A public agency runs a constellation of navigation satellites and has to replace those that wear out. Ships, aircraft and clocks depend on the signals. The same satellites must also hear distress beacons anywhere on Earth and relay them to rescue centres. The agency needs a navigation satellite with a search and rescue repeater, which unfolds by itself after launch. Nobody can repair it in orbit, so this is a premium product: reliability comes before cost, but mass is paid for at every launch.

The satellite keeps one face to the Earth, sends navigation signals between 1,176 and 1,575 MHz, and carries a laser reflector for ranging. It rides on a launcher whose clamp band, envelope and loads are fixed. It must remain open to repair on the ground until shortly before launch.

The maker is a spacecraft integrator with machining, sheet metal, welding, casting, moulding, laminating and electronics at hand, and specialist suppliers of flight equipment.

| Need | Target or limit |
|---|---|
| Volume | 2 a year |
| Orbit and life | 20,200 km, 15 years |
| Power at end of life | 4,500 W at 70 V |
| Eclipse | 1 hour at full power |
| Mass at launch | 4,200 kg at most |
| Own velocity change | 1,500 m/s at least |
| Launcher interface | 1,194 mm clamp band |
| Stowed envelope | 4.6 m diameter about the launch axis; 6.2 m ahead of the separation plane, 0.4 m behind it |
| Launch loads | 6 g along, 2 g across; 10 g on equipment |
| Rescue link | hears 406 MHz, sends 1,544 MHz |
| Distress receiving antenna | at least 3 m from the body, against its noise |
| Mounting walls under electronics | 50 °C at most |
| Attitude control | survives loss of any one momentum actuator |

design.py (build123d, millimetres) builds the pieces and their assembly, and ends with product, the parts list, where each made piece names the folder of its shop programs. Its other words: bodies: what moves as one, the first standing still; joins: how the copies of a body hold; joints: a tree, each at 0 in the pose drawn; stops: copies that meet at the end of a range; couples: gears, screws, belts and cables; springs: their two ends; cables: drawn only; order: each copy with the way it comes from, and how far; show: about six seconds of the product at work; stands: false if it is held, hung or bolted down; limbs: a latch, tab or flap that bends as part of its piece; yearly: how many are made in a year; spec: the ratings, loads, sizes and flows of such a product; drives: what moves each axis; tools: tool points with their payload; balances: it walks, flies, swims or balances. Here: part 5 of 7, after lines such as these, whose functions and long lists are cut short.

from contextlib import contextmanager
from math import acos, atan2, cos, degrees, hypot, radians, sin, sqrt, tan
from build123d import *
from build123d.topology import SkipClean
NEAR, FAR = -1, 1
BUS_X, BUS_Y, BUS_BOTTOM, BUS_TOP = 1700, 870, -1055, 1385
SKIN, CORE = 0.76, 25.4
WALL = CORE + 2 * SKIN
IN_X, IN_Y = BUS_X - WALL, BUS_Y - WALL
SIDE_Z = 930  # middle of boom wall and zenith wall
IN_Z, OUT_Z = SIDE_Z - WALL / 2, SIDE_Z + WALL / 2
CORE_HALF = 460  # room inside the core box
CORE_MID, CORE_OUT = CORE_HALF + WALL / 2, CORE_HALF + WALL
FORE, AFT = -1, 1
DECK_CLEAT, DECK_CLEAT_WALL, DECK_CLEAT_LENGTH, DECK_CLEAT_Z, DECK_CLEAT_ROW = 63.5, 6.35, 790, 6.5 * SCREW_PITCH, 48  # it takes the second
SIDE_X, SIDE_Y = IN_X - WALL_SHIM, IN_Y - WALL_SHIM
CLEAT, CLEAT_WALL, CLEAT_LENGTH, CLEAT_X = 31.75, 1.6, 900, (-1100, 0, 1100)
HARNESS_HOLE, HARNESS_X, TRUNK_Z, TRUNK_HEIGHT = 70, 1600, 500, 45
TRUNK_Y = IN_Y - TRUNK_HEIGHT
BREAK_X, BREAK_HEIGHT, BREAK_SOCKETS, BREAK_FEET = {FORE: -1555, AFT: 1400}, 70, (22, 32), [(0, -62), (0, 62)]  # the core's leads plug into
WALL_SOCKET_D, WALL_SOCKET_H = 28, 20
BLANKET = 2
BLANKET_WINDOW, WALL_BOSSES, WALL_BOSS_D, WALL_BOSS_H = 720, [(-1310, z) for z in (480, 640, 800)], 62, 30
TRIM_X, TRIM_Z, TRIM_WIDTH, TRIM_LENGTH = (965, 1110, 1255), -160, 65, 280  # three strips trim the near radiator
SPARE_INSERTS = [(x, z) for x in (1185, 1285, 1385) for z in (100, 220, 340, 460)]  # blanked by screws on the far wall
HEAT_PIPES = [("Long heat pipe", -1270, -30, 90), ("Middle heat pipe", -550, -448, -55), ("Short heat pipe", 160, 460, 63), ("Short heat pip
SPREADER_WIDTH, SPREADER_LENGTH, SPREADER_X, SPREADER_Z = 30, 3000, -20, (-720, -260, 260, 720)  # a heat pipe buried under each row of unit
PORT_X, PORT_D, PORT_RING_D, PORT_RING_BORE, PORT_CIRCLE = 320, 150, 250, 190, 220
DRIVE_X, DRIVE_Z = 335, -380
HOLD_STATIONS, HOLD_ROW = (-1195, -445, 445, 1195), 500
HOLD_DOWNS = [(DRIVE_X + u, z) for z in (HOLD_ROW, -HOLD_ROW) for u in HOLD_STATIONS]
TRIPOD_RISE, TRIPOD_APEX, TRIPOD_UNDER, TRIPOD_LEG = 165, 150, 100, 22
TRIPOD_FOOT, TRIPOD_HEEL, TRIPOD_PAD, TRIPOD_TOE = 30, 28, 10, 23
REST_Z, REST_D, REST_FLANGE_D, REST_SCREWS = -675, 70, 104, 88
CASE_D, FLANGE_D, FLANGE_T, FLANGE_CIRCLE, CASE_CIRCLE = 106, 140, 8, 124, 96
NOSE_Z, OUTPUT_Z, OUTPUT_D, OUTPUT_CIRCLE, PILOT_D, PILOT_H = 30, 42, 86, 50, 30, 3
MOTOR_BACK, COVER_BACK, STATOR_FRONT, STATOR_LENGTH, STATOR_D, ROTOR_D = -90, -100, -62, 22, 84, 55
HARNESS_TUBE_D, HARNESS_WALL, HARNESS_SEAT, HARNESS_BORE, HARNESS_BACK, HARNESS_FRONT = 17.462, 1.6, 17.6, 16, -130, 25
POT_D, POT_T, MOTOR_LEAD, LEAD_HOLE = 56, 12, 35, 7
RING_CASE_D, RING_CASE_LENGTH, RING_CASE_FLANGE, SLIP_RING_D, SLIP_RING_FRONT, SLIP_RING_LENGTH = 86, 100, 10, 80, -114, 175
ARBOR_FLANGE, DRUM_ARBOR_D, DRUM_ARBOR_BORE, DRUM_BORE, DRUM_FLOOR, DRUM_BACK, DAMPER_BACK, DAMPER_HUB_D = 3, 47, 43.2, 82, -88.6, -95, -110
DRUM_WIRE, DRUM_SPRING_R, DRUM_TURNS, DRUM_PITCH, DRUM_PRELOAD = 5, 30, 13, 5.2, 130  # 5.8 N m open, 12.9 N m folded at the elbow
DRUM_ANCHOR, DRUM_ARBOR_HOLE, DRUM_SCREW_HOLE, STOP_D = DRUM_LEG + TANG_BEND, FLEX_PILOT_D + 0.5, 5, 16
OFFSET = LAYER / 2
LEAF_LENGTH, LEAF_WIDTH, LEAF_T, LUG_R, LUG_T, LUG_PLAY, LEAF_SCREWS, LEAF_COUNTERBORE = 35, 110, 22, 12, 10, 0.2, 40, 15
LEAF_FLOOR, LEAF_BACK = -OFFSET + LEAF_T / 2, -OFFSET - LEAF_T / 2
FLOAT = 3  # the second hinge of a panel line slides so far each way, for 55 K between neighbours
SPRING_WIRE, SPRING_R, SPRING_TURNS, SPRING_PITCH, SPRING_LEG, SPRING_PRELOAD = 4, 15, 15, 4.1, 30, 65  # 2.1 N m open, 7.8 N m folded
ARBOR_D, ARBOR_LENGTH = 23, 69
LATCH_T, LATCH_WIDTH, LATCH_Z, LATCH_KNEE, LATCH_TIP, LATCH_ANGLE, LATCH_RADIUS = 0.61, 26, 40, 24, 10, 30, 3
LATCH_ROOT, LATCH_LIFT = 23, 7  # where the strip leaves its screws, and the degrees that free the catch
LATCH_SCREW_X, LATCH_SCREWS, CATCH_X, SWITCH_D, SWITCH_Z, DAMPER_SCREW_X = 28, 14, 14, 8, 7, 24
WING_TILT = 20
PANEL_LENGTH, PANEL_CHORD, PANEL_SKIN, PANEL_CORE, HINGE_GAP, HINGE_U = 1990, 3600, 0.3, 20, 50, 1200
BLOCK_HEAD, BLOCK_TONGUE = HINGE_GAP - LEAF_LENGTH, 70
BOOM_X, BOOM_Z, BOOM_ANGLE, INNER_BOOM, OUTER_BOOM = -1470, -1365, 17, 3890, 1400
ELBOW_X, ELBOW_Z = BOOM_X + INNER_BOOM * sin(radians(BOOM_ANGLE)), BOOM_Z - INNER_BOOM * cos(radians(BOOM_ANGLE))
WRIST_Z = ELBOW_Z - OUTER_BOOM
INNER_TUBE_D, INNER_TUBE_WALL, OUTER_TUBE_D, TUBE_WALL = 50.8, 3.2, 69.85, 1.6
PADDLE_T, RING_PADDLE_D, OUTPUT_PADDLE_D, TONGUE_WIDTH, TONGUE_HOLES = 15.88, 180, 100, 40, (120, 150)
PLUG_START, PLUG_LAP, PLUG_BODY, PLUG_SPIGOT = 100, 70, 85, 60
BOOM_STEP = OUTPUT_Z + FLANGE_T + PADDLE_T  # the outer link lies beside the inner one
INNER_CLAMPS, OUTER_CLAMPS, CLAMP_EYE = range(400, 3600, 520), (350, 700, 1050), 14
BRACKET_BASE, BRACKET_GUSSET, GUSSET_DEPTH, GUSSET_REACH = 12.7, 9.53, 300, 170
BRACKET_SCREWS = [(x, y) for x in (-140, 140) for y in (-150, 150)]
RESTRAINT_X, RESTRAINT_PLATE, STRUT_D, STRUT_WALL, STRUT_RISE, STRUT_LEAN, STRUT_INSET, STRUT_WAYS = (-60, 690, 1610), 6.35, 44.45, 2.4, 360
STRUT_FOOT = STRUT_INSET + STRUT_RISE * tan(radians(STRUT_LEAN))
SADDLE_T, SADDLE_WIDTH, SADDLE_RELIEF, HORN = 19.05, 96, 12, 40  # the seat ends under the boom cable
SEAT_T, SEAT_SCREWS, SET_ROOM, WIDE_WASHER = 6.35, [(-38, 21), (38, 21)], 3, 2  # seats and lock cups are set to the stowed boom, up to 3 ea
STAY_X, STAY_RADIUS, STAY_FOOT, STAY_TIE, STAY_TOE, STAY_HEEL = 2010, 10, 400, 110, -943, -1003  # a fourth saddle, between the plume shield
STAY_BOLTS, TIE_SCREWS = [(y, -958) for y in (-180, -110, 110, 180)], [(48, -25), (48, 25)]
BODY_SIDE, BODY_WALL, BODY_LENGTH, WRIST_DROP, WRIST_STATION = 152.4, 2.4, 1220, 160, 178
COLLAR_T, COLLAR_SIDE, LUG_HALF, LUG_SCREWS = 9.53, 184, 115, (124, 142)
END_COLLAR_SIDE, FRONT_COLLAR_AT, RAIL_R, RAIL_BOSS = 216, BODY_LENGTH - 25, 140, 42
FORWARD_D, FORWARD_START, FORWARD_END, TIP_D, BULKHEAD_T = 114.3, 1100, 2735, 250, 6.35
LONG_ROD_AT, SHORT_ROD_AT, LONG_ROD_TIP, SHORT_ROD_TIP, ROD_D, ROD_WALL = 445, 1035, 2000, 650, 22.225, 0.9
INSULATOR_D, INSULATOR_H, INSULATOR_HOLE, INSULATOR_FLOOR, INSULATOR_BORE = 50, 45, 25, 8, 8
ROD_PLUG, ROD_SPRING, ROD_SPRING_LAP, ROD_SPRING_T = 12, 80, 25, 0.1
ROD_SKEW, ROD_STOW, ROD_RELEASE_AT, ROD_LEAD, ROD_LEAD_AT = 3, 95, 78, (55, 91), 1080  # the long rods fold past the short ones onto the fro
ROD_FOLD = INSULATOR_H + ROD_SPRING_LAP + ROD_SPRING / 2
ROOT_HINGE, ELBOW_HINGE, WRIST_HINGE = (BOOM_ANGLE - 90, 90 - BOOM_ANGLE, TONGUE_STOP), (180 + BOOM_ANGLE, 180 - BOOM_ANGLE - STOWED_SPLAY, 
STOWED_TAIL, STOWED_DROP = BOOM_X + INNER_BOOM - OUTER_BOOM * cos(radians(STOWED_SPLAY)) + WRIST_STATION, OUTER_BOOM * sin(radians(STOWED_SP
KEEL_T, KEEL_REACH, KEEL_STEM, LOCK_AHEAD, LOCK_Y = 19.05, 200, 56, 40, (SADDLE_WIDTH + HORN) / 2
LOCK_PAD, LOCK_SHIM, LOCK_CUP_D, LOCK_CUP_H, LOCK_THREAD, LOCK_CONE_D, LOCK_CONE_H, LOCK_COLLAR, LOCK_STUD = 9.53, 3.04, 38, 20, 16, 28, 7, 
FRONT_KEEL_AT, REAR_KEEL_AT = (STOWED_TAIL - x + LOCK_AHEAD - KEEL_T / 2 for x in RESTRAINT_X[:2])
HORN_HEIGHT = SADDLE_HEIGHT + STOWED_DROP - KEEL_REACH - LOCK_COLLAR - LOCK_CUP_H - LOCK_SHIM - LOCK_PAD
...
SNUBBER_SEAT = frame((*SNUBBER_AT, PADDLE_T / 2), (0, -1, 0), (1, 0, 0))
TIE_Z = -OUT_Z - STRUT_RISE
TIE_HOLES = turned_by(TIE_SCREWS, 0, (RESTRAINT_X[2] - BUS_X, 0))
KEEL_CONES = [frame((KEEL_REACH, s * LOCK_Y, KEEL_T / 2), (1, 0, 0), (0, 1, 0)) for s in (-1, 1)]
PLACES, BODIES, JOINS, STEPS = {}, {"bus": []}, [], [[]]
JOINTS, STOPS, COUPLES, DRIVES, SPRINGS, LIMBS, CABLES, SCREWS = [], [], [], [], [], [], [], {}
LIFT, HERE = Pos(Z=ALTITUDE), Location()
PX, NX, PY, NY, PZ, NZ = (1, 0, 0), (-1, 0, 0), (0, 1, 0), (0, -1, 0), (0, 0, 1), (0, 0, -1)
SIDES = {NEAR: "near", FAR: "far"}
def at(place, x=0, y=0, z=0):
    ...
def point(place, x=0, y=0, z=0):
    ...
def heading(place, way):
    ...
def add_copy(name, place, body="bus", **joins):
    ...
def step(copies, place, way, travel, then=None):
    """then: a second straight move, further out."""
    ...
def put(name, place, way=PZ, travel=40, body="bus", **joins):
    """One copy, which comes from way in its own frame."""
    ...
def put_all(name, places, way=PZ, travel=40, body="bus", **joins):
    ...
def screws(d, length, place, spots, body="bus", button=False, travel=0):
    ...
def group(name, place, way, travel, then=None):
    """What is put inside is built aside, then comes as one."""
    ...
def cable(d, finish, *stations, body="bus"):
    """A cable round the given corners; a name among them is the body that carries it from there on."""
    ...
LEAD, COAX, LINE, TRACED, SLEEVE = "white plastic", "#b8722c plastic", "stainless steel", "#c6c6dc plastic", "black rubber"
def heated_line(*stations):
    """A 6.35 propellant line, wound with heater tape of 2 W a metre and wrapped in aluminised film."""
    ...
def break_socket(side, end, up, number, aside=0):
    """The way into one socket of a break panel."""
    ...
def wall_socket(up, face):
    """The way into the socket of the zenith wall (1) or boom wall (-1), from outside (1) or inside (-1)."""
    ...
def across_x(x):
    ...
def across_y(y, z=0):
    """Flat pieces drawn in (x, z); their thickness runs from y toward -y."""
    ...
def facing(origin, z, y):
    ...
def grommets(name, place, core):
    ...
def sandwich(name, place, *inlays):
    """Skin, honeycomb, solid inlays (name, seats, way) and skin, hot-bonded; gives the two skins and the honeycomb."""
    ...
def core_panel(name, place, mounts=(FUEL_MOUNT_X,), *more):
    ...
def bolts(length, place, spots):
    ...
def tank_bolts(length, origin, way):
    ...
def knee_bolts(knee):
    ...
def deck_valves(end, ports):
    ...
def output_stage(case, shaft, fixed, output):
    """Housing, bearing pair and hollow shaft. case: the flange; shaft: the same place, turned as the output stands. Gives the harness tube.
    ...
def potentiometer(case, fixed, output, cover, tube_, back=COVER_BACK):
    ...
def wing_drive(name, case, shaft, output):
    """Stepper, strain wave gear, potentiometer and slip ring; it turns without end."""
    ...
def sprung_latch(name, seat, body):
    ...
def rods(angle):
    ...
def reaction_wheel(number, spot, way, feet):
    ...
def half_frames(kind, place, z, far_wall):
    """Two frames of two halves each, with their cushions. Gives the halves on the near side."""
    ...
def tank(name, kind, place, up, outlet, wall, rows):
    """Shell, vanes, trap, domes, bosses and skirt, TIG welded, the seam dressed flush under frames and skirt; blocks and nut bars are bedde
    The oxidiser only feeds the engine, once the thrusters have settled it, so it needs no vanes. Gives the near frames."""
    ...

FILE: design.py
def build_core():
    """Aft deck, engine, core box, wheels and tanks. Gives the deck's outer skin."""
    deck = across_x(IN_X)
    laid = lambda spots: [Pos(y, z, SKIN) * Rot(0, 0, way) for y, z, way in spots]
    _, face, _ = sandwich("Aft deck", deck, ("Deck block", laid(DECK_BLOCKS), PZ), ("Knee anchor", laid(PACK_KNEES), PZ))
    put("Inner deck blanket", across_x(BUS_X), glue=face)
    deck_valves(AFT, LIQUID_SERVICE)
    valves = put("Valve module", across_x(VALVE_X), NZ)
    screws(5, 20, deck, on(corners(*VALVE_FEET), -6, -1))
    engine, stand = across_x(ENGINE_X), frame((STAND_X, 0, 0), NX, PY)
    with group("engine", HERE, PX, 120):
        motor = put("Main engine", engine)
        put_all("Engine pipe", [engine * Pos(s * ENGINE_PIPES / 2, 0, -ENGINE_INLET - ENGINE_PIPE) for s in (-1, 1)], NZ, weld=[motor, valves])
        for k in range(1, HEAT_SHIELDS + 1):
            z = -k * (ISOLATOR + HEAT_SHIELD_T)
            put("Heat shield", engine * Pos(Z=z + ISOLATOR), NZ, 560)
            put_all("Engine isolator", [engine * spot for spot in on(ring(ENGINE_CIRCLE / 2, 4, 45), z)], NZ)
        with group("engine stand", stand, PZ, 340):
            cone_ = put("Engine stand", stand)
            put_all("Clinch nut", [stand * spot for spot in on(ENGINE_FEET, STAND_HEIGHT, -1)], press=cone_)
        screws(6, 30, stand, on(ring(ENGINE_CIRCLE / 2, 4, 45), STAND_T))
    screws(5, 35, deck, on(ENGINE_FEET, 0, -1), button=True)  # from inside, for the heat shields overhang the stand
    fuel_pipe = put("Fuel pipe", across_x(FUEL_OUTLET), NZ, weld=valves)
    oxidiser_pipes = {up: put("Oxidiser pipe", frame((OXIDISER_OUTLET, 0, up * OXIDISER_Z), PX, (0, 0, -up)), NZ, weld=valves) for up in (1, -1)}
    for number, ((spot, way), feet) in enumerate(zip(WHEELS, WHEEL_BOLTS), 1):
        reaction_wheel(number, spot, way, feet)
    with group("far core side", HERE, PY, 60):
        far_outer, far_inner, _ = core_panel("Core side", across_y(CORE_OUT))
    screws(5, 40, across_x(BUS_X), on([p for p in DECK_SCREWS if p[0] == CORE_MID]), button=True)

    def cleats(side, up, skin):
        return put_all("Cleat", [frame((x, side * CORE_HALF, up * CORE_HALF), (side * up, 0, 0), (0, -side, 0)) for x in CLEAT_X], PY, glue=skin)

    far_cleats, cross = {up: cleats(FAR, up, far_inner) for up in (1, -1)}, {}
    held = tank("fuel tank", "Fuel", across_x(0), -1, fuel_pipe, far_inner, (0, 90, -90, 180))
    tank_bolts(80, (FUEL_MOUNT_X, CORE_OUT, 0), PY)
    for up in (1, -1):  # each panel closes square onto its glue
        with group(f"core cross {up}", HERE, (0, 0, up), 20, (-400, 0, 0)):
            cross[up], *_ = core_panel("Core cross", Pos(Z=up * CORE_HALF) * Rot(90 - 90 * up, 0, 0), (FUEL_MOUNT_X, OXIDISER_MOUNT_X), ("Knee anchor", on([(BOTTLE_KNEE_X, 0)], SKIN), PZ))
            if up < 0:
                put("Pressure regulator", Pos(REGULATOR_X, HELIUM_LINE[1], -CORE_HALF), glue=cross[up])
                put_all("Helium valve", on([(GAS_VALVE_X, y) for y in (HELIUM_LINE[1], *GAS_BRANCH_Y.values())], -CORE_HALF), glue=cross[up])
                put_all("Check valve", on([(REGULATOR_X, y) for y in GAS_BRANCH_Y.values()], -CORE_HALF), glue=cross[up])
        JOINS.extend([copy, cross[up], "glue"] for copy in far_cleats[up])
        tank_bolts(80, (FUEL_MOUNT_X, 0, up * CORE_OUT), (0, 0, up))
        place, knee = Pos(Z=up * OXIDISER_Z) * across_x(HELIUM_X), frame((BOTTLE_KNEE_X, 0, up * CORE_OUT), (0, up, 0), (0, 0, up))
        with group(f"helium bottle {up}", HERE, NY, 950):
            put("Helium bottle", place)
            put("Bottle knee", knee, PY)
            screws(6, 25, place, on(BOTTLE_SCREWS, HELIUM_HALF + KNEE_RIM))
            held += half_frames("Oxidiser", place, 90, far_inner)
        knee_bolts(knee)
        held += tank(f"oxidiser tank {up}", "Oxidiser", Pos(Z=up * OXIDISER_Z) * across_x(OXIDISER_X), up, oxidiser_pipes[up], far_inner, [-90 * up])
        tank_bolts(60, (OXIDISER_MOUNT_X, 0, up * CORE_HALF), (0, 0, -up))
        held += cleats(NEAR, up, cross[up])
    with group("near core side", HERE, NY, 60):
        near_inner, near_outer, _ = core_panel("Core side", across_y(-CORE_HALF))
    JOINS.extend([copy, near_inner, "glue"] for copy in held)
    tank_bolts(80, (FUEL_MOUNT_X, -CORE_OUT, 0), NY)
    screws(5, 40, across_x(BUS_X), on([p for p in DECK_SCREWS if p[0] == -CORE_MID]), button=True)
    for side, wall in ((FAR, far_outer), (NEAR, near_outer)):
        with group(f"{SIDES[side]} web", HERE, (0, side, 0), 60):
            skins = sandwich("Web", Rot(90 - 90 * side, 0, 0) * Pos(Z=-WALL / 2))
        put_all("Cleat", [frame((x, side * CORE_OUT, side * WALL / 2), PX, (0, side, 0)) for x in CLEAT_X], PY, glue=[wall, skins[1]])
    return face


def close_bus():
    """Until now each bay is open along its whole length, and a hand reaches its break panels 420 in. Boom wall and zenith wall are plugged in on their pigtails and go on last.
    They come off again, once blankets, battens, elbow stay and boom are off, and no bond or propellant line is opened."""
    for side in SIDES:
        for up in (1, -1):
            for name, panel in (("Edge panel", EDGE_PANEL), ("Corner panel", CORNER_PANEL)):
                with group(f"{SIDES[side]} {name.lower()} {up}", HERE, (0, 0, up), 480):
                    turn = Rot(90 - 90 * side, 0, 0)
                    skins = sandwich(name, Pos(Z=up * SIDE_Z) * turn * Pos(Z=-WALL / 2))
                    if up < 0:
                        put(f"{name} blanket", Pos(Z=-OUT_Z - BLANKET / 2) * turn * Pos(Z=-BLANKET / 2), (0, 0, -side), glue=skins[side == NEAR])
                row_screws(side, up, [x for x, *_ in panel["edges"]])
        thruster_pods(side)
    for up in (1, -1):
        with group(f"side wall {up}", HERE, (0, 0, up), 480):
            skins = sandwich("Side wall", Pos(Z=up * SIDE_Z - WALL / 2))
            put("Wall socket", on([BOOM_LEAD], up * OUT_Z, up)[0], glue=skins[2])
        screws(5, 40, HERE, on(SIDE_SCREWS, up * OUT_Z, up), button=True)
        shims = [add_copy(f"{run} wall shim", frame((0, s * SIDE_Y, up * SIDE_Z), (0, s, 0), PX)) for s in (-1, 1) for run in SHIM_RUNS]
        step(shims + [add_copy("End wall shim", frame((s * SIDE_X, 0, up * SIDE_Z), (s, 0, 0), PY)) for s in (-1, 1)], HERE, (0, 0, up), 40)
        for s in (-1, 1):
            screws(5, 40, across_x(s * BUS_X), on([p for p in DECK_SCREWS if p[1] == up * SIDE_Z], 0, s), button=True)
            row_screws(s, up, [x for run in SHIM_RUNS.values() for x in row_between(*run)])
        cable(10, LEAD, *break_socket(FAR, FORE, up, 3)[::-1], (BOOM_LEAD[0] + 250, 530, up * 560), (BOOM_LEAD[0] + 250, 560, up * 780), *wall_socket(up, -1))
    put("Boom wall blanket", Pos(Z=-OUT_Z - BLANKET), NZ, glue=skins[0])
    for x, y, way in MAGNET_RODS:
        place = Pos(x, y, OUT_Z) * Rot(0, 0, way)
        put("Magnet rod", place)
        screws(5, 20, place, on(MAGNET_ROD_FEET, 6))


def wall_screws(side, spots):
    screws(5, 40, HERE, [frame((x, side * BUS_Y, z), (0, side, 0), PX) for x, z in spots], button=True)


def row_screws(side, up, stations):
    wall_screws(side, [(x, z) for x, z in ROW_SCREWS if z == up * SIDE_Z and x in stations])


def earthward(x, spot):
    return frame((x, *spot), NX, PY)


def radome(name, place, length, nose="Radome nose", crosslink=False):
    """A wire helix or a crosslink element in its tube. Gives the tube, and the cable's way up the plug to the feed."""
    with group(f"radome {len(PLACES.get('Radome plug', ())) + 1}", place, PZ, 40):
        tube_ = put(name, place * Pos(Z=RADOME_PLUG))
        element, z = ("Crosslink element", ELEMENT_Z) if crosslink else ("Radome helix", COIL_Z)
        put(element, place * Pos(Z=z), NZ, RADOME, glue=tube_)
        put("Radome plug", place, NZ, glue=tube_)
        put(nose, place * Pos(Z=RADOME_PLUG + length), glue=tube_)
    screws(5, 40, place, on(FOOT_HOLES, -WALL, -1), button=True)
    return tube_, [at(place, r, 0, z) for r in ([0] if crosslink else [0, COIL_R - COIL_WIRE / 2])]


def helix(number, spot):
    """The cable's screen ends on the foot, and its core on the wire. Gives that point."""
    place = earthward(PLATE_X, spot)
    seat, ground = place * Pos(Z=FOOT_T), place * Pos(Z=FOOT_T + SPIGOT)
    with group(f"element {number}", place, PZ, 40):
        foot = put("Helix foot", place)
        inner = put("Winding tube", ground, glue=foot)
        put("Navigation helix", ground * Pos(Z=WINDING_LIFT) * Rot(0, 0, 90), PZ, FORMER_LENGTH, glue=inner)
        former = put("Helix former", seat, PZ, FORMER_LENGTH + NOSE_RECESS, glue=foot)
        put_all("Helix tape", [seat * Pos(Z=FOOT_T) * Rot(0, 0, k * 360 / TAPES) for k in range(TAPES)], PZ, FORMER_LENGTH, glue=former)
        put("Helix nose", seat * Pos(Z=FORMER_LENGTH), glue=[former, inner])
    screws(5, 40, place, on(FOOT_HOLES, -WALL, -1), button=True)
    return at(ground, 0, WINDING_R, WINDING_LIFT - WINDING_WIRE / 2)


def mast():
    """The bicone serves on the way up and after an upset. It has its own cable, through plate and deck to the transponders."""
    place = earthward(PLATE_X, MAST_AT)
    root = place * Pos(Z=MAST_FLANGE_T) * Rot(0, 0, 90)
    top = MAST_TUBE + MAST_HEAD
    with group("mast", place, PZ, 40):
        tube_ = put("Mast tube", root, PZ, MAST_LAP + 10, glue=put("Mast foot", place))
        collar = put("Mast collar", root * Pos(Z=MAST_COLLAR_AT), PZ, 170, glue=tube_)
        put("Command antenna", root * Pos(Z=top), glue=put("Mast head", root * Pos(Z=MAST_TUBE), glue=tube_))
    screws(6, 100, place, on(MAST_BOLTS, MAST_FLANGE_T))
    put("Mast elbow", root * Pos(Z=MAST_COLLAR_AT), PX, glue=collar)
    cable(5, COAX, at(root, 0, 0, top), (-HARNESS_X, *MAST_AT), (-HARNESS_X, -640, 200), *break_socket(NEAR, FORE, 1, 0))
    cable(3, COAX, at(root, 10, 0, top), at(root, 10, 0, MAST_COLLAR_AT), at(root, MAST_COLLAR_D / 2, 0, MAST_COLLAR_AT))


FEED_X = PLATE_X + WALL + NETWORK_FLANGE / 2


def feeds(ends):
    """Coaxial cables from the beam network's rim along the back of the antenna plate, each to its hole and on to its end.
    They are mated while the plate lies open on the bench; only the two inputs are plugged in afterwards, beside the plate."""
    bearing_of = lambda end: atan2(end[0][1] - ARRAY_Z - 1, end[0][0]) % radians(360)
    for k, (spot, *onward) in enumerate(sorted(ends, key=bearing_of)):
        rim = turned_by([(NETWORK_FLANGE_D / 2 + NETWORK_SOCKET + run, 0) for run in (0, 20)], (k + 0.5) * 360 / NETWORK_SOCKETS, (0, ARRAY_Z))
        cable(3, COAX, *[(FEED_X, *p) for p in (*rim, spot)], *onward)


def deck_socket(spot, face):
    """The way into a socket of the Earth deck, from outside (1) or inside (-1)."""
    return [((-BUS_X - WALL_SOCKET_H if face > 0 else -IN_X) - face * rise, *spot) for rise in (60, 0)]


def build_earth_deck():
    """The deck with all that is fastened from behind. Gives its outer skin and the rescue radomes."""
    deck, tubes, behind = across_x(-BUS_X), [], 60 - IN_X
    with group("Earth deck", HERE, NX, 120):
        face, back, core = sandwich("Earth deck", deck)
        put_all("Wall socket", [earthward(-BUS_X, spot) for spot in (NAVIGATION_SOCKET, CROSSLINK_SOCKET)], glue=core)
        deck_valves(FORE, GAS_SERVICE)
        _, way_in = radome("Long radome", earthward(-BUS_X, LONG_RADOME_AT), LONG_RADOME)
        cable(3, COAX, *break_socket(FAR, FORE, -1, 1)[::-1], (behind, *LONG_RADOME_AT), *way_in)
        for spot, port in zip(RESCUE_RODS, corners(DIVIDER_SIDE / 3, DIVIDER_SIDE / 3, RESCUE_AT)):
            tube_, way_in = radome("Rescue radome", earthward(-BUS_X, spot), RESCUE_RADOME, "Rescue nose")
            cable(3, COAX, (DIVIDER_H - IN_X, *port), (behind, *port), (behind, *spot), *way_in)
            tubes.append(tube_)
        put("Rescue divider", deck * Pos(*RESCUE_AT, WALL), glue=back)
        put_all("Mast backing", [deck * Pos(*MAST_AT, WALL) * Rot(0, 0, turn) for turn in (0, 180)], glue=back)
        put_all("Deck cleat", [frame((-IN_X, side * IN_Y, up * DECK_CLEAT_Z), (0, 0, -side), PX) for side in SIDES for up in (1, -1)], PX, glue=back)
    screws(5, 40, deck, on([p for p in DECK_SCREWS if abs(p[0]) == CORE_MID], 0, -1), button=True)
    return face, tubes


def dress_earth_deck(face, tubes):
    for name, spot, feet in (("Retroreflector", REFLECTOR_AT, REFLECTOR_FEET), ("Earth sensor", HOOD_AT, SENSOR_FEET)):
        put(name, earthward(-BUS_X, spot))
        screws(5, 20, earthward(-BUS_X, spot), on(corners(*feet), UNIT_FOOT))
    hood = put("Sensor hood", earthward(-BUS_X, HOOD_AT), PZ, 190, glue=face)
    put("Hood front", earthward(-BUS_X - HOOD_LENGTH, HOOD_AT), glue=hood)
    put("Hood radiator", frame((-BUS_X - HOOD_LENGTH / 2, -IN_Y, HOOD_AT[1]), NY, PX), glue=hood)
    arm = earthward(-BUS_X + 80, (-IN_Y + SUN_TUBE / 2, BUS_BOTTOM - SUN_TUBE / 2))
    tube_ = put("Sun sensor arm", arm, PY, glue=hood)
    put("Sun sensor", arm * Pos(Z=SUN_TUBE_LENGTH), PZ, 50, glue=tube_)
    put_all("Plate spacer", [earthward(-BUS_X, spot) for spot in PLATE_SCREWS], glue=face)
    put("Mast pedestal", earthward(-BUS_X, MAST_AT), glue=face)
    with group("antenna plate", HERE, NX, 700):
        skins = sandwich("Antenna plate", across_x(PLATE_X))
        ends = [(hole, helix(number, spot)) for number, (spot, hole) in enumerate(zip(HELICES, HELIX_FEEDS), 1)]
        ends += [(spot, *radome("Radome", earthward(PLATE_X, spot), RADOME, crosslink=True)[1]) for spot in WHITE_RODS]
        ends += [((y, z + 50), deck_socket((y, z + 50), 1)[0], *deck_socket((y, z), 1)) for y, z in (NAVIGATION_SOCKET, CROSSLINK_SOCKET)]
        network = across_x(PLATE_X + WALL) * Pos(0, ARRAY_Z)
        put("Beam network", network)
        screws(6, 30, network, on(NETWORK_FEET, NETWORK_FLANGE))
        feeds(ends)
        whip, tip = put("Whip", earthward(PLATE_X + WALL, WHIP_AT), glue=skins[2]), PLATE_X - WHIP_LENGTH + 16 + COMMAND_ELEMENT
        put("Command element", earthward(tip, WHIP_AT), PZ, 100, glue=whip)
        y, z = PLATE_LEAD[0], PLATE_LEAD[1] + 4.5
        cable(3, COAX, (tip, *WHIP_AT), (FEED_X, *WHIP_AT), (FEED_X, y, z), (-1640, y, z), (-HARNESS_X - 12, -330, 860), (-HARNESS_X - 12, -600, 860), *break_socket(NEAR, FORE, 1, 3))
        put("Whip cap", earthward(PLATE_X - WHIP_LENGTH, WHIP_AT), glue=whip)
        put("Earth sensor", earthward(PLATE_X, PLATE_SENSOR_AT))
        screws(5, 20, earthward(PLATE_X, PLATE_SENSOR_AT), on(corners(*SENSOR_FEET), UNIT_FOOT))
    screws(6, 65, across_x(PLATE_X), on(PLATE_SCREWS, 0, -1))
    mast()
    put("Rescue halo", earthward(-BUS_X - HALO_HEIGHT, RESCUE_AT), PZ, 140, glue=tubes)


def wing_frame(side):
    """x outward along the wing, y toward the Sun."""
    return facing((DRIVE_X, 0, DRIVE_Z), Vector(0, side, 0).cross(SUNWARD), SUNWARD)


SUNWARD = Vector(-cos(radians(WING_TILT)), 0, -sin(radians(WING_TILT)))

def drive_electronics(side, spot):
    place = facing((spot[0], side * IN_Y, spot[1]), (0, -side, 0), NZ)
    case = put("Drive case", place)
    for s, k in DRIVE_LEADS:
        put("Case grommet", place * frame((k * DRIVE_PLUG_PITCH, s * (CASE_WIDTH / 2 - CASE_WALL), CASE_LEAD_Z), (0, s, 0), PX), PZ, 15, glue=case)
    screws(6, 20, place, on(unit_feet(CASE_LENGTH, CASE_WIDTH), UNIT_FOOT))
    put("Drive board", place * Pos(Z=CASE_BOSS))
    screws(3, 6, place, on(DRIVE_BOARD_HOLES, CASE_BOSS + 1.6))
    put("Drive lid", place * Pos(Z=CASE_HEIGHT))
    screws(4, 16, place, on(LID_SCREWS, CASE_HEIGHT + LID_T))
    trunk = TRUNK_Z + spot[1]
    for s, k in DRIVE_LEADS:
        x = k * DRIVE_PLUG_PITCH
        onward = [at(place, x, trunk, TRUNK_HEIGHT)] if s > 0 else [at(place, k * 100, -150, CASE_LEAD_Z), at(place, k * 100, trunk, TRUNK_HEIGHT)]
        cable(5, LEAD, at(place, x, s * DRIVE_PLUG_Y, CASE_BOSS + 10), at(place, x, s * 85, CASE_LEAD_Z), at(place, x, s * 150, CASE_LEAD_Z), *onward)


def thruster_pods(side):
    inward = (0, -side, 0)
    pair_screws = on([(0, s * MODULE_SCREWS / 2) for s in (-1, 1)], -POD_T, -1)
    for number, (x, z, way) in enumerate([(POD_X, POD_Z, NZ)] + [(TOP_POD_X, TOP_POD_Z, PZ)] * (side == FAR)):
        place = facing((x, side * IN_Y, z), inward, way)
        with group(f"{SIDES[side]} pod {number}", place, PZ, 40):
            put("Pod plate", place)
            put("Thruster pair", place * Pos(0, POD_MODULE, POD_T))
            screws(6, 16, place * Pos(0, POD_MODULE, POD_T), pair_screws, button=True)
        screws(6, 16, place, on(POD_HOLES, POD_T), button=True, travel=130)
    pair = facing((OUTRIGGER_MODULE[0], side * (IN_Y - POD_T), OUTRIGGER_MODULE[1]), inward, NZ)
    with group(f"{SIDES[side]} outrigger", pair, PZ, 40):
        plate = put("Outrigger", across_y(IN_Y if side == FAR else POD_T - IN_Y))
        ribs = [facing((x + side * POD_T / 2, side * (IN_Y - POD_T), OUTRIGGER[0][1]), (-side, 0, 0), inward) for x in OUTRIGGER_RIBS]
        put_all("Outrigger rib", ribs, PY, weld=plate)
        put("Thruster pair", pair)
        screws(6, 16, pair, pair_screws, button=True)
    screws(6, 16, HERE, [frame((x, side * (IN_Y - POD_T), z), inward, PX) for x, z in OUTRIGGER_SCREWS], button=True, travel=130)


def build_radiator(side):
    """The wall is equipped and wired lying flat, then screwed on. Gives its outer (1) and inner (-1) skins."""
    name, out, inward = SIDES[side], (0, side, 0), (0, -side, 0)
    layers = across_y(BUS_Y if side == FAR else -IN_Y)
    with group(f"{name} radiator", HERE, out, 340):
        core = put("Radiator honeycomb", layers * Pos(Z=SKIN))
        pipes, skins = put_all("Buried heat pipe", [layers * Pos(SPREADER_X, z, SKIN) for z in SPREADER_Z], glue=core), {}
        for z, way, face in ((0, NZ, side), (SKIN + CORE, PZ, -side)):
            splice = put("Splice strip", layers * Pos(Z=z - way[2] * SKIN), way, glue=core)
            skins[face] = [put("Radiator outer skin" if face == 1 else "Radiator inner skin", layers * Pos(Z=z), way, glue=[core, splice, *pipes]), put("Radiator upper skin", layers * Pos(Z=z), way, glue=[core, splice])]
        grommets("Radiator", layers, core)
        origin = (DRIVE_X, side * IN_Y, DRIVE_Z)
        case = frame(origin, out, PX)
        wing_drive(f"{name} wing", case, frame(origin, out, SUNWARD), f"{name} hub")
        lead = COVER_BACK - RING_CASE_FLANGE / 2
        cable(2, LEAD, at(case, 0, POT_D / 2, lead), at(case, 0, MOTOR_LEAD + 8, lead))
        cable(3, LEAD, at(case, 0, MOTOR_LEAD, STATOR_FRONT - STATOR_LENGTH), at(case, 0, MOTOR_LEAD, lead), at(case, 0, 85, lead), at(case, -110, 85, lead), (DRIVE_X - 110, side * TRUNK_Y, -TRUNK_Z))
        plug = SLIP_RING_FRONT - SLIP_RING_LENGTH + 30
        cable(12, LEAD, at(case, SLIP_RING_D / 2 + 8, 0, plug), at(case, 160, 0, plug), (DRIVE_X + 160, side * TRUNK_Y, -TRUNK_Z))
        for unit, x, z in UNIT_PLACES[side]:
            length, width, _, plugs, _ = UNITS[unit]
            reach = (TRUNK_Z if z > 0 else -TRUNK_Z) - z
            place = facing((x, side * IN_Y, z), inward, (0, 0, reach))
            put(unit, place)
            screws(6, 20, place, on(unit_feet(length, width), UNIT_FOOT))
            for k, finish in ((0, LEAD), (plugs - 1, COAX)):
                along = (length - 2 * UNIT_INSET) / plugs * (k - (plugs - 1) / 2)
                cable(10, finish, at(place, along, width / 2 + 15, TRUNK_HEIGHT), at(place, along, abs(reach), TRUNK_HEIGHT))
            if unit in ("Command transponder", "Rescue repeater", "Crosslink transponder"):  # the antenna's cable, from the forward break panel
                over = TRUNK_HEIGHT + 45
                lane = at(place, 0, abs(reach) - BREAK_SOCKETS[1], over)
                cable(5, COAX, at(place, 0, width / 2 + 15, TRUNK_HEIGHT), at(place, 0, width / 2 + 45, TRUNK_HEIGHT), lane, (BREAK_X[FORE] + 130, lane.Y, lane.Z),
                      *[(BREAK_X[FORE] + dx, side * TRUNK_Y, lane.Z) for dx in (75, 42)])
        for spot in CASE_AT if side == FAR else ():
            drive_electronics(side, spot)
        panels = [frame((x, side * IN_Y, z), inward, PX) for x, z in BREAK_PANELS]
        put_all("Break panel", panels)
        screws(5, 20, HERE, [panel * foot for panel in panels for foot in on(BREAK_FEET, UNIT_FOOT)])
    y = side * TRUNK_Y
    cable(22, LEAD, (-HARNESS_X, y, TRUNK_Z), (HARNESS_X, y, TRUNK_Z), (HARNESS_X, y, -TRUNK_Z), (-HARNESS_X, y, -TRUNK_Z))
    wall_screws(side, END_SCREWS + [p for p in ROW_SCREWS if p[1] == 0])
    return skins


def dress_radiator(side, skins):
    """Heat pipes, port, blankets and hold-downs; gives the link rest."""
    out = (0, side, 0)
    face = lambda x, z: frame((x, side * BUS_Y, z), out, PX)
    put("Port cover", face(PORT_X, 0))
    put("Port ring", face(PORT_X, 0) * Pos(Z=1.52))
    screws(5, 25, face(PORT_X, 0), on(ring(PORT_CIRCLE / 2, 6, 30), 1.52 + 9.53), button=True)
    sheet = across_y(BUS_Y + BLANKET if side == FAR else -BUS_Y)
    put("Strip blanket", sheet, (0, 0, -side), glue=skins[1])
    for name in ["Aft blanket"] if side == NEAR else ["Upper blanket", "Lower blanket"]:
        put(name, sheet, (0, 0, -side), glue=skins[0])
    if side == NEAR:
        for name, x, z, angle in HEAT_PIPES:
            put(name, facing((x, side * BUS_Y, z), (cos(radians(angle)), 0, sin(radians(angle))), out), PY, glue=skins[0])
        put_all("Trim blanket", [face(x, TRIM_Z) for x in TRIM_X], glue=skins[0])
    else:
        screws(5, 12, HERE, [face(x, z) for x, z in SPARE_INSERTS], button=True)
        put_all("Wall boss", [face(x, z) for x, z in WALL_BOSSES], glue=skins[0])
    for number, (x, z) in enumerate(HOLD_DOWNS, 1):
        place = face(x, z)
        with group(f"{SIDES[side]} hold-down {number}", place, PZ, 20):
            put("Tripod", place)
            put("Release nut", place * Pos(Z=TRIPOD_UNDER), NZ, NUT_STEM + 5)
            put("Hold-down cup", place * Pos(Z=TRIPOD_RISE) * Rot(0, 0, degrees(atan2(-side * z, x - DRIVE_X))))  # a template holds its slot while the nut is tightened
        screws(6, 25, place, on(TRIPOD_HOLES, TRIPOD_PAD))
        cable(4, LEAD, at(place, 0, 0, TRIPOD_UNDER - 45), (x, side * TRUNK_Y, z))  # the trunk's pigtail, plugged into the nut from outside
    rest = put("Link rest", face(DRIVE_X, REST_Z))
    screws(5, 20, face(DRIVE_X, REST_Z), on([(-REST_SCREWS / 2, 0), (REST_SCREWS / 2, 0)], 8))
    return rest


def battery_pack(side, z):
    """Fourteen sleeved twin cells and a fuse in series, bonded between radiator and retainer; the pack comes off the deck as one."""
    place = frame((BUS_X, side * BUS_Y, z), (0, 0, -side), PX)
    floor = place * frame((0, BATTERY_T, 0), PY, PX)
    onward = CELL_PLACES[1:] + [(0, 0)]
    heater, up = floor * Pos(BATTERY_LENGTH - 70, 0), 1 if z > 0 else -1
    seats = [floor * Pos(x, y, CELL_SLEEVE) * Rot(0, 0, degrees(atan2(b - y, a - x))) for (x, y), (a, b) in zip(CELL_PLACES, onward)]
    knees, fuse = [place * Pos(0, BATTERY_T, end * KNEE_Z) for end in (-1, 1)], floor * Pos(*FUSE_AT, RETAINER_IN + RETAINER_SHEET - BATTERY_T)
    with group(f"{SIDES[side]} battery {z}", place, PX, 40):
        plate = put("Battery radiator", place)
        put("Mirror sheet", place * frame((BATTERY_LENGTH / 2, 0, 0), NY, PX), glue=plate)
        sleeves = put_all("Cell sleeve", [seat * Pos(Z=-CELL_SLEEVE) for seat in seats], glue=plate)
        step([add_copy("Battery cell", seat, glue=sleeve) for seat, sleeve in zip(seats, sleeves)], floor, PZ, CELL_SLEEVE_LENGTH)
        put("Battery fuse", fuse, glue=put("Cell retainer", place, PY, 100, glue=sleeves))
        put("Battery heater", heater, glue=plate)
        ends = [put("Battery knee", knee, (0, 0, end)) for end, knee in zip((-1, 1), knees)]
        screws(5, 16, place, [frame((x, 0, dz), NY, PX) for x, dz in PACK_SCREWS], button=True)
    for knee in knees:
        knee_bolts(knee)
    for sheet, y in ((BATTERY_T, BATTERY_SCREW_IN), (RETAINER_SHEET, RETAINER_SCREW_IN)):
        screws(6, 20, place, [frame((sheet, y, dz), PX, PY) for dz in BATTERY_SCREWS])
    pole = lambda seat, sign: [at(seat, sign * CELL_POLE, 0, CELL_LENGTH + rise) for rise in (0, 20)]
    for first, second in zip(seats, seats[1:]):
        cable(6, SLEEVE, *pole(first, 1), *pole(second, -1)[::-1])
    cable(8, LEAD, *pole(seats[-1], 1), at(fuse, FUSE_POLES, 0, 110), at(fuse, FUSE_POLES, 0, FUSE_H))
    fused = [at(fuse, -FUSE_POLES, 0, rise) for rise in (FUSE_H, BATTERY_LEAD_IN - RETAINER_IN - RETAINER_SHEET)]
    for start, sign in ((pole(seats[0], -1), -1), (fused, 1)):
        hole = [at(floor, x, -5 * sign, BATTERY_LEAD_IN - BATTERY_T) for x in (45, HARNESS_X - BUS_X)]
        cable(8, LEAD, *start, *hole[sign > 0:], *break_socket(side, AFT, up, 3, hole[0].Z - z))
    over, through = CELL_LENGTH + 8, BATTERY_LEAD_IN - BATTERY_T + 7.5
    cable(3, LEAD, at(heater, 0, 0, 10), at(heater, 0, 0, 100), at(heater, -70, up * side * CELL_PITCH / 2, over), at(floor, 70, up * side * CELL_PITCH / 2, over),
          *[at(floor, x, 0, through) for x in (30, HARNESS_X - BUS_X)], *break_socket(side, AFT, up, 2))
    flaps = [put("Battery end blanket", place * Pos(Z=end * (PACK_COVER_HALF - BLANKET / 2) - BLANKET / 2), (0, 0, end), 20, glue=knee) for end, knee in zip((-1, 1), ends)]
    put("Battery blanket", place, PY, glue=flaps)


def build_aft(face):
    for side in SIDES:
        for z in BATTERY_Z:
            battery_pack(side, z)
    deck = across_x(BUS_X)
    with group("launch ring", HERE, PX, 800):
        foot = put("Launch foot", deck)
        halves = [deck * Pos(Z=LAUNCH_FOOT + SHELL_END_GAP + LAUNCH_LENGTH / 2) * Rot(0, 0, turn) for turn in (90, 270)]
        first = put("Launch shell", halves[0], PY, 100, glue=foot)
        lip = put("Launch lip", deck * Pos(Z=LAUNCH_HEIGHT) * Rot(180, 0, 0), NZ, glue=first)
        second = put("Launch shell", halves[1], PY, 100, glue=[foot, lip])
        for half in halves:
            for d, spots in SHELL_HOLES.items():
                for spot in spots:
                    screws(d, 20, half, [spot], button=True)
            put("Shell strap", half, NX, glue=[first, second])
    bolts(80, deck, on(LAUNCH_BOLTS, LAUNCH_FOOT))
    screws(6, 45, deck, on(RING_SCREWS, LAUNCH_FOOT))
    for name in ("Lower deck blanket", "Upper deck blanket"):
        put(name, deck, PZ, 10, glue=face)
    put("Aft sun sensor", deck * Pos(*AFT_SUN_AT))
    screws(5, 20, deck * Pos(*AFT_SUN_AT), on(SERVICE_FEET, UNIT_FOOT))
    for y, up in SHIELDS:
        place, inboard = frame((BUS_X, y, up * SHIELD_Z), (0, 0, up), PX), -up * y / SHIELD_Y
        put("Plume shield", place, PX)
        screws(5, 16, place, [frame((SHIELD_T, SHIELD_BOLT_Y, z), PX, PY) for z in SHIELD_SCREWS])
        for z in SHIELD_THRUSTERS[:1 if up > 0 else 2]:
            seat = place * frame((0, SHIELD_T * (inboard > 0), z), (0, inboard, 0), PX)
            put("Large thruster", seat)
            screws(5, 12, seat, on([(x, 0) for x in THRUSTER_FEET], -SHIELD_T, -1), button=True)
            side, inlet = y / SHIELD_Y, at(seat, 60, 0, 36)
            heated_line((LINE_X, side * BAY_LINE_Y, up * 700), (LINE_X + 90, side * SHIELD_LINE[0], up * SHIELD_LINE[1]), (BUS_X + 30, side * SHIELD_LINE[0], up * SHIELD_LINE[1]), (BUS_X + 30, inlet.Y, inlet.Z), inlet)


def build_top(skins):
    battens = []
    for x, z in BATTEN_SCREWS:
        with group(f"batten {x}", HERE, PZ, 40):
            battens.append(put("Batten", frame((x, 0, z), PY, PZ)))
            for side in SIDES:
                put("Batten plug", frame((x, side * IN_Y, z), (0, -side, 0), PZ), NZ, glue=battens[-1])
    for side in SIDES:
        wall_screws(side, BATTEN_SCREWS)
    put("Zenith blanket", Pos(Z=BUS_TOP), PZ, 220, glue=skins + battens)
    for x in POST_X:
        place = frame((x, -BUS_Y - BLANKET, POST_Z), PZ, PY)
        thruster = place * Pos(Z=POST_LENGTH - POST_BORE_DEPTH)
        put_all("Post washer", [place * frame((0, 0, z), PX, PZ) for z in POST_SCREWS], NZ)
        put("Thruster post", place, NX)
        screws(6, 45, place, [frame((-30, 0, z), NX, PZ) for z in POST_SCREWS])
        put("Small thruster", thruster, PZ, 105)
        screws(6, 16, thruster, [frame((-POST_SPOT_FACE, 0, z), NX, PZ) for z in POST_SET_SCREWS], button=True)


def boom_link(name, size, d, length, start, end, far_paddle, clamps):
    """A tube between an output paddle at start and a ring paddle at end. Gives the output paddle, and where the cable enters and leaves the clamps."""
    seat = frame((PLUG_START, 0, PADDLE_T / 2), PX, PZ)
    axis, paddles = start * seat * Pos(Z=-PLUG_START), []
    with group(name, start, PZ, 40):
        tube_ = put(f"{size} boom tube", axis * Pos(Z=TUBE_START), body=name)
        put_all(f"{size} cable clamp", [axis * Pos(Z=z) for z in clamps], PZ, length, name, clamp=tube_)
        for paddle, place in (("Output paddle", start), (far_paddle, end)):
            put(f"{size} boom plug", place * seat, NZ, 70, name, glue=tube_)
            paddles.append(put(paddle, place, body=name))
            screws(6, 30, place, on([(x, 0) for x in TONGUE_HOLES], PADDLE_T), name)
    screws(6, 25, start, on(OUTPUT_BOLTS, PADDLE_T), name)
    return paddles[0], [at(axis, clamp_eye(d), 0, z) for z in (clamps[0] - 150, clamps[-1] + 100)]


def spring_drum(name, place, hinge, fixed, output):
    """Spring, damper and potentiometer behind the output bearings. Gives the two stop posts and the catch."""
    with group(f"{name} drum", place, PZ, 140):
        tube_ = output_stage(place, place, fixed, output)
        put("Drum arbor", place, NZ, 150, output)
        screws(5, 20, place, on(FLEX_BOLTS, -ARBOR_FLANGE, -1), output)
        put("Drum sleeve", place * Pos(Z=-ARBOR_FLANGE) * Rot(180, 0, 0), PZ, 130, output)
        middle = place * Pos(Z=DRUM_MIDDLE)
        spring = put("Drum spring", middle, NZ, 130, fixed)
        put("Spring drum", place, NZ, 110, fixed)  # it is turned to wind the spring before its screws go in
        damper = add_copy("Drum damper case", place * Pos(Z=DAMPER_BACK), fixed)
        step([damper, add_copy("Drum damper rotor", place * Pos(Z=DAMPER_BACK + 0.5), output, glue=tube_)], place, NZ, 50)
        screws(4, 80, place, on(CASE_BOLTS, DAMPER_BACK, -1), fixed)
        potentiometer(place, fixed, output, damper, tube_, DAMPER_BACK)
        put("Tube grommet", place * Pos(Z=HARNESS_BACK), NZ, 15, output, glue=tube_)
    screws(5, 20, place, on(FLANGE_BOLTS), fixed)
    put("Drum heater", place * Pos(Z=DAMPER_BACK), NZ, 40, fixed, glue=damper)
    posts = put_all("Stop post", [place * spot for spot in on(stop_posts(hinge), -FLANGE_T)], body=fixed)
    screws(8, 30, place, on(stop_posts(hinge), -FLANGE_T - PADDLE_T, -1), fixed)
    SPRINGS.append({"copy": spring, "from": [fixed, point(middle, -DRUM_ANCHOR, -DRUM_SPRING_R, -TANG_TIP)], "to": [output, point(middle, DRUM_ANCHOR, -DRUM_SPRING_R, TANG_TIP)]})
    return posts, screws(4, 8, place, on(stop_posts(hinge)[:1], STOP_HEIGHT - FLANGE_T), fixed)[0]


def boom_joint(name, place, hinge, fixed, output, arm, posts, catch, after):
    """The arm swings from one post to the other, and its latch drops over the catch."""
    _, fold, stop = hinge
    latch = sprung_latch(f"{name} latch", place * Pos(Z=OUTPUT_Z) * latch_seat(stop), output)
    JOINTS.append({"name": name, "type": "hinge", "on": fixed, "moves": output, "at": point(place), "axis": heading(place, PZ), "range": [0, fold], "holds_by": [latch, catch],
                   "after": {f"{name} latch": LATCH_LIFT, **after}})
    STOPS.extend({"joint": name, "at": angle, "between": [arm, post]} for angle, post in zip((0, fold), posts))


BOOM_RAISED = {"boom root latch": LATCH_LIFT, "boom root": ROOT_HINGE[1]}


def set_screws(length, place, spots):
    """Screws on wide washers, in holes that leave room to set the piece."""
    put_all("Post washer", [place * spot for spot in spots], PZ, 10)
    screws(6, length, place, [spot * Pos(Z=WIDE_WASHER) for spot in spots], button=True)


def dress_saddle(saddle):
    put("Strap release", saddle, NZ)
    screws(4, 30, saddle, on(RELEASE_SCREWS, -RELEASE_T, -1))
    put("Boom seat", saddle * Pos(Z=SADDLE_T))
    set_screws(20, saddle, on(SEAT_SCREWS, SADDLE_T + SEAT_T))


def build_restraints():
    """The weldments need no machining: seats and cups are set to the stowed boom and antenna, then tightened and staked."""
    hanging = facing((-SADDLE_T / 2, 0, 0), PX, NZ)
    for x in RESTRAINT_X:
        top = Pos(x, 0, -OUT_Z - RESTRAINT_PLATE)
        low = top * Pos(Z=-STRUT_RISE - RESTRAINT_PLATE)
        locks = [low * spot for spot in on([(-LOCK_AHEAD, s * LOCK_Y) for s in (-1, 1) if x < STOWED_TAIL], -HORN_HEIGHT, -1)]
        with group(f"restraint {x}", HERE, NZ, 20):
            base = put("Restraint base", top)
            struts = [put("Restraint strut", top * Rot(0, 0, way) * Pos((STRUT_INSET + STRUT_FOOT) / 2, 0, -STRUT_RISE / 2) * Rot(0, 0, 180) * Rot(0, -STRUT_LEAN, 0), NZ, weld=base) for way in STRUT_WAYS]
            head = put("Restraint head", low, NZ, weld=struts)
            saddle = put("Restraint saddle" if locks else "Aft saddle", low * hanging, PY, weld=head)
            for lock in locks:
                put("Lock pad", lock, weld=saddle)
        screws(6, 20, top, on(RESTRAINT_HOLES, 0, -1))
        dress_saddle(low * hanging)
        tie = at(low, -26, 125, 70)
        cable(3, LEAD, at(low, -22, 35, -13), at(low, -22, 115, -13), tie, at(top, -26, STRUT_FOOT - 20, -17), at(top, -26, BOOM_LEAD[1], -17), (BOOM_LEAD[0] + 90, BOOM_LEAD[1], at(top).Z - 17), *wall_socket(-1, 1))
        for lock in locks:
            step([add_copy("Lock actuator", lock)], lock, NZ, 30, (-60, 0, 0))
            put("Lock shim", lock * Pos(Z=LOCK_PAD))
            put("Lock cup", lock * Pos(Z=LOCK_PAD + LOCK_SHIM))
            cable(3, LEAD, *[at(lock, 0, 0, -ACTUATOR_LENGTH - run) for run in (0, 55)], at(low, -60, 125, -13), tie)
    stay, apex = Pos(X=BUS_X), low * Pos(X=STAY_X - x)
    with group("elbow stay", HERE, PX, 60):
        put("Elbow saddle", apex * hanging, PY, weld=put("Elbow stay", stay))
    screws(6, 25, across_x(BUS_X), on(STAY_BOLTS, RESTRAINT_PLATE))
    set_screws(16, stay, on(TIE_HOLES, TIE_Z))
    dress_saddle(apex * hanging)
    cable(3, LEAD, at(apex, -22, 35, -13), at(apex, -22, 62, -13), at(low, -22, 62, -13))

def build_boom():
    """Three spring hinges and their links, from the bus outward. They open weightless; on the ground a rig carries the links."""
    down = Vector(sin(radians(BOOM_ANGLE)), 0, -cos(radians(BOOM_ANGLE)))
    behind, ahead, output_y = Pos(Z=-FLANGE_T - PADDLE_T), Pos(Z=OUTPUT_Z), OUTPUT_Z + PADDLE_T / 2
    root, root_out = (frame((BOOM_X, output_y, BOOM_Z), NY, x) for x in (PX, down))
    elbow, elbow_out = (frame((ELBOW_X, BOOM_STEP - output_y, ELBOW_Z), PY, x) for x in (-down, NZ))
    wrist, wrist_out = (frame((ELBOW_X, output_y, WRIST_Z), NY, x) for x in (PZ, NZ))
    under = Pos(BOOM_X, BOOM_STEP, -OUT_Z - BRACKET_BASE)
    with group("boom bracket", HERE, NZ, 20):
        base = put("Bracket base", under)
        plate = put("Bracket plate", root * behind, NY, weld=base)
        for s in (-1, 1):
            put("Bracket gusset", under * frame((s * BRACKET_GUSSET / 2, s * PADDLE_T / 2, 0), (-s, 0, 0), (0, s, 0)), PY, weld=[base, plate])
    screws(8, 30, under, on(BRACKET_SCREWS, 0, -1))
    put("Snubber", root * behind * SNUBBER_SEAT, glue=plate)
    joint = ("boom root", root_out, ROOT_HINGE, "bus", "inner boom")
    stops = spring_drum(*joint)
    paddle, inner = boom_link("inner boom", "Inner", INNER_TUBE_D, INNER_BOOM, root_out * ahead, elbow * behind, "Elbow paddle", INNER_CLAMPS)
    boom_joint(*joint, paddle, *stops, {})
    joint = ("boom elbow", elbow_out, ELBOW_HINGE, "inner boom", "outer boom")
    stops = spring_drum(*joint)
    paddle, outer = boom_link("outer boom", "Outer", OUTER_TUBE_D, OUTER_BOOM, elbow_out * ahead, wrist * behind, "Wrist paddle", OUTER_CLAMPS)
    boom_joint(*joint, paddle, *stops, {**BOOM_RAISED, "antenna wrist latch": LATCH_LIFT, "antenna wrist": WRIST_HINGE[1], **rods(ROD_STOW)})
    joint = ("antenna wrist", wrist_out, WRIST_HINGE, "outer boom", "antenna")
    stops = spring_drum(*joint)
    with group("antenna", HERE, NY, 40):
        square = ANTENNA * Rot(0, 0, 45)
        body = put("Antenna body", square, body="antenna")
        put("Feed hybrid", square * Pos(BODY_SIDE / 2 - BODY_WALL, 0, 740), PZ, 600, "antenna", glue=body)
        put("Antenna tail cap", square, NZ, body="antenna", glue=body)
        with group("forward tube", square, PZ, 130):
            tube_ = put("Forward tube", square * Pos(Z=FORWARD_START), body="antenna")
            put("Front keel", ANTENNA * Pos(Z=FRONT_KEEL_AT), NZ, 240, "antenna", glue=tube_)
            put_all("Antenna bulkhead", [square * Pos(Z=z) for z in (FORWARD_START + 5, BODY_LENGTH - BULKHEAD_T)], NZ, 130, "antenna", glue=[tube_, body])
            put("Tip disc", square * Pos(Z=FORWARD_END), body="antenna", glue=tube_)
        collar = square * Pos(Z=FRONT_COLLAR_AT)
        front = put("Front collar", collar, NZ, BODY_LENGTH, "antenna", glue=body)
        rear = put("Rear keel", ANTENNA * Pos(Z=REAR_KEEL_AT), NZ, 580, "antenna", glue=body)
        put("Short rail", ANTENNA * Pos(RAIL_R, 0, REAR_KEEL_AT), NZ, 720, "antenna", glue=[front, rear])
        put("Antenna collar", ANTENNA * Pos(Z=WRIST_STATION + LUG_HALF), NZ, 300, "antenna", glue=body)
        lug = put("Antenna lug", wrist_out * ahead, NX, body="antenna")
        put("Antenna collar", ANTENNA * Pos(Z=WRIST_STATION - LUG_HALF - COLLAR_T), NZ, 100, "antenna", glue=body)
        for s in (-1, 1):
            screws(6, 20, ANTENNA, on([(x, 0) for x in LUG_SCREWS], WRIST_STATION + s * (LUG_HALF + COLLAR_T), s), "antenna")
        tail = put("Tail collar", square, NZ, body="antenna", glue=body)
        put_all("Long rail", [ANTENNA * spot for spot in on(ring(RAIL_R, 4)[1:])], NZ, BODY_LENGTH, "antenna", glue=[front, tail])
        put_all("Lock cone", [ANTENNA * Pos(Z=z) * seat for z in (FRONT_KEEL_AT, REAR_KEEL_AT) for seat in KEEL_CONES], PZ, 20, "antenna")
        release = collar * Pos(0, ROD_RELEASE_AT, COLLAR_T) * Rot(0, 180, 0)
        put("Strap release", release, NZ, 10, "antenna")
        screws(4, 30, release, on(RELEASE_SCREWS, -RELEASE_T, -1), "antenna")
        put(f"Grommet {LEAD_HOLE}", collar * Pos(*ROD_LEAD, -1), NZ, 15, "antenna", glue=front)
        put(f"Grommet {LEAD_HOLE}", square * frame((ROD_LEAD[0], BODY_SIDE / 2 + 2 - LEAD_GROMMET, ROD_LEAD_AT), PY, PX), PZ, 15, "antenna", glue=body)
        cable(2, LEAD, at(square, 0, 0, 520), at(square, ROD_LEAD[0] - 40, 55, 900), at(square, ROD_LEAD[0], 50, ROD_LEAD_AT), at(square, *ROD_LEAD, ROD_LEAD_AT), at(collar, *ROD_LEAD, COLLAR_T + 14), at(release, -35, 13, -14), body="antenna")
        for rod, z, tip in (("Long rod", LONG_ROD_AT, LONG_ROD_TIP), ("Short rod", SHORT_ROD_AT, SHORT_ROD_TIP)):
            for k in range(4):
                seat = square * Rot(0, 0, 90 * k) * frame((BODY_SIDE / 2, 0, z), PX, PZ)
                insulator = put("Rod insulator", seat, body="antenna", glue=body)
                carrier, foot, start = "antenna", insulator, INSULATOR_FLOOR
                if rod == "Long rod":
                    stub, fold = put("Rod stub", seat * Pos(Z=start), body="antenna", glue=insulator), seat * Pos(Z=ROD_FOLD) * Rot(0, 0, ROD_SKEW)
                    carrier, foot, start = f"long rod {k + 1}", put("Rod spring", fold, body="antenna", glue=stub), ROD_FOLD + ROD_SPRING / 2
                    JOINTS.append({"name": carrier, "type": "hinge", "on": "antenna", "moves": carrier, "at": point(fold), "axis": heading(fold, PY), "range": [0, ROD_STOW], "flexes": foot})
                element = put(rod, seat * Pos(Z=start), body=carrier, glue=foot)
                put("Rod plug", seat * Pos(Z=tip - BODY_SIDE / 2 - ROD_PLUG), body=carrier, glue=element)
                toward = 1 if z < 740 else -1
                cable(3, COAX, at(seat, 0, 0, INSULATOR_FLOOR), at(seat, 0, 0, -45), at(square, 30, 8 * k - 12, z + toward * 90), at(square, 58, 8 * k - 12, 740 - toward * 100), at(square, 58, 8 * k - 12, 740 - toward * 70), body="antenna")
    screws(6, 25, wrist_out * ahead, on(OUTPUT_BOLTS, PADDLE_T), "antenna")
    boom_joint(*joint, lug, *stops, BOOM_RAISED)
    rear, front = HARNESS_BACK - 50, OUTPUT_Z + PADDLE_T + 50
    cable(10, LEAD, wall_socket(-1, 1)[1], (*BOOM_LEAD, -1100), at(root, 0, 0, rear - 60), "inner boom", at(root, 0, 0, front), inner[0], inner[1], at(elbow, 90, 0, rear), at(elbow, 0, 0, rear),
          "outer boom", at(elbow, 0, 0, front), outer[0], outer[1], at(wrist, 90, 0, rear), at(wrist, 0, 0, rear), "antenna", at(wrist, 0, 0, front), at(ANTENNA, WRIST_DROP, OUTPUT_Z - front + PADDLE_T / 2, -90), at(ANTENNA, 0, 0, -90),
          at(ANTENNA, 0, 0, 560), at(square, 58, 30, 620), at(square, 58, 30, 670))
    for case, carrier, splice in ((root, "bus", (0, 0, rear - 20)), (elbow, "inner boom", (45, 0, rear)), (wrist, "outer boom", (45, 0, rear))):
        cable(2, LEAD, at(case, *splice), at(case, 0, -22, HARNESS_BACK - 15), at(case, 0, -22, DAMPER_BACK - POT_T), body=carrier)
        cable(2, LEAD, at(case, *splice), *[at(case, 0, CASE_D / 2 + 1, z) for z in (HARNESS_BACK - 15, DAMPER_BACK)], body=carrier)  # the heater's pair


ANTENNA = frame((ELBOW_X + WRIST_STATION, 0, WRIST_Z - WRIST_DROP), NX, PZ)


def leaf(hinge, body, outboard, switch=(), floating=False):
    """A leaf bolted to its link; the outboard one has the catch, the inboard one may have the switch, whose two leads run by the given points."""
    place = hinge if outboard else hinge * Rot(0, 180, 0)
    copy = put("Floating leaf" if floating else "Hinge leaf", place, NX, body=body)
    screws(6, 30, place, [frame((LEAF_COUNTERBORE, -OFFSET, z), NX, PY) for _, z in LEAF_BOLTS], body)
    catch = outboard and screws(4, 8, place, [frame((CATCH_X, LEAF_BACK, LATCH_Z), NY, PX)], body)[0]
    if switch:
        put("Latch switch", place * frame((0, -OFFSET, SWITCH_Z), PX, PY), NZ, body=body, glue=copy)
        for z in (SWITCH_Z - 0.7, SWITCH_Z + 0.7):
            cable(1.2, LEAD, at(place, 24, -OFFSET, z), at(place, LATCH_SCREW_X, -OFFSET, z), at(place, LATCH_SCREW_X, LEAF_BACK - 10, z), *switch, body=body)
    return copy, catch


def close_hinge(hinge, inboard, outboard, catch, damped=True):
    """Spring, arbor, pin, clips and latch; the hinge that locates its line has the damper."""
    with group(f"spring {len(SPRINGS) + 1}", hinge, PY, 40):
        spring = put("Hinge spring", hinge, body=inboard)
        put("Spring arbor", hinge * Pos(Z=(FLOAT * (not damped) - ARBOR_LENGTH) / 2), PZ, 70, inboard)
    put("Hinge pin", hinge, PZ, 125, inboard)
    put_all("Hinge clip", [hinge * Rot(turn, 0, 0) * Pos(Z=PIN_GROOVE + 0.1) for turn in (0, 180)], PX, 20, inboard)
    latch = sprung_latch(f"wing latch {len(LIMBS) - 2}", hinge * frame((0, LEAF_BACK, LATCH_Z), NY, PX), inboard)
    half = SPRING_TURNS * SPRING_PITCH / 2
    SPRINGS.append({"copy": spring, "from": [inboard, point(hinge, -SPRING_LEG, -SPRING_R, -half)], "to": [outboard, point(hinge, SPRING_LEG, -SPRING_R, half)]})
    if damped:
        end = hinge * Pos(Z=LEAF_WIDTH / 2)
        case, _ = step([add_copy("Damper case", end, outboard), add_copy("Damper rotor", end, inboard)], end, PZ, 20)
        screws(5, 20, end, on([(DAMPER_SCREW_X, -OFFSET)], 13), outboard)
        screws(5, 16, end, on([(-DAMPER_SCREW_X, -OFFSET)], 7.5), inboard)
        put("Damper heater", end, PZ, 30, outboard, glue=case)
    return [latch, catch]


def solar_panel(name, place, hinge_edges, columns):
    """Skins, honeycomb, hinge blocks, bushes and cells; gives the blocks by edge."""
    under = -PANEL_CORE / 2
    back = put("Panel skin", place * Pos(Z=under - PANEL_SKIN), body=name)
    core = put("Inner panel honeycomb" if len(hinge_edges) > 1 else "Outer panel honeycomb", place * Pos(Z=under), body=name, glue=back)
    blocks = {s: put_all("Hinge block", [place * Pos(s * (PANEL_LENGTH / 2 + BLOCK_HEAD), u) * Rot(0, 0, 90 + 90 * s) for u in (-HINGE_U, HINGE_U)], body=name, glue=back) for s in hinge_edges}
    front = put("Panel skin", place * Pos(Z=-under), body=name, glue=[core, *(block for pair in blocks.values() for block in pair)])
    outermost = len(hinge_edges) == 1
    seats = [place * Pos(x, y) * Rot(0, 0, degrees(atan2(y, x))) * Rot(180 * outermost, 0, 0) for x, y in BUSHES]
    bushes = put_all("Panel bush", seats, NZ, 60, name, glue=[core, front if outermost else back])
    if outermost:
        step([add_copy("Tie bolt", seat, name, glue=bush) for seat, bush in zip(seats, bushes)], seats[0], NZ, 110)
    for s, modules in zip((-1, 1), columns):
        for module in modules:
            put_all(module, [place * Pos(s * HOLD_ROW, 0, PANEL_SKIN - under) * Rot(0, 0, turn) for turn in (0, 180)], body=name, glue=front)
    return blocks
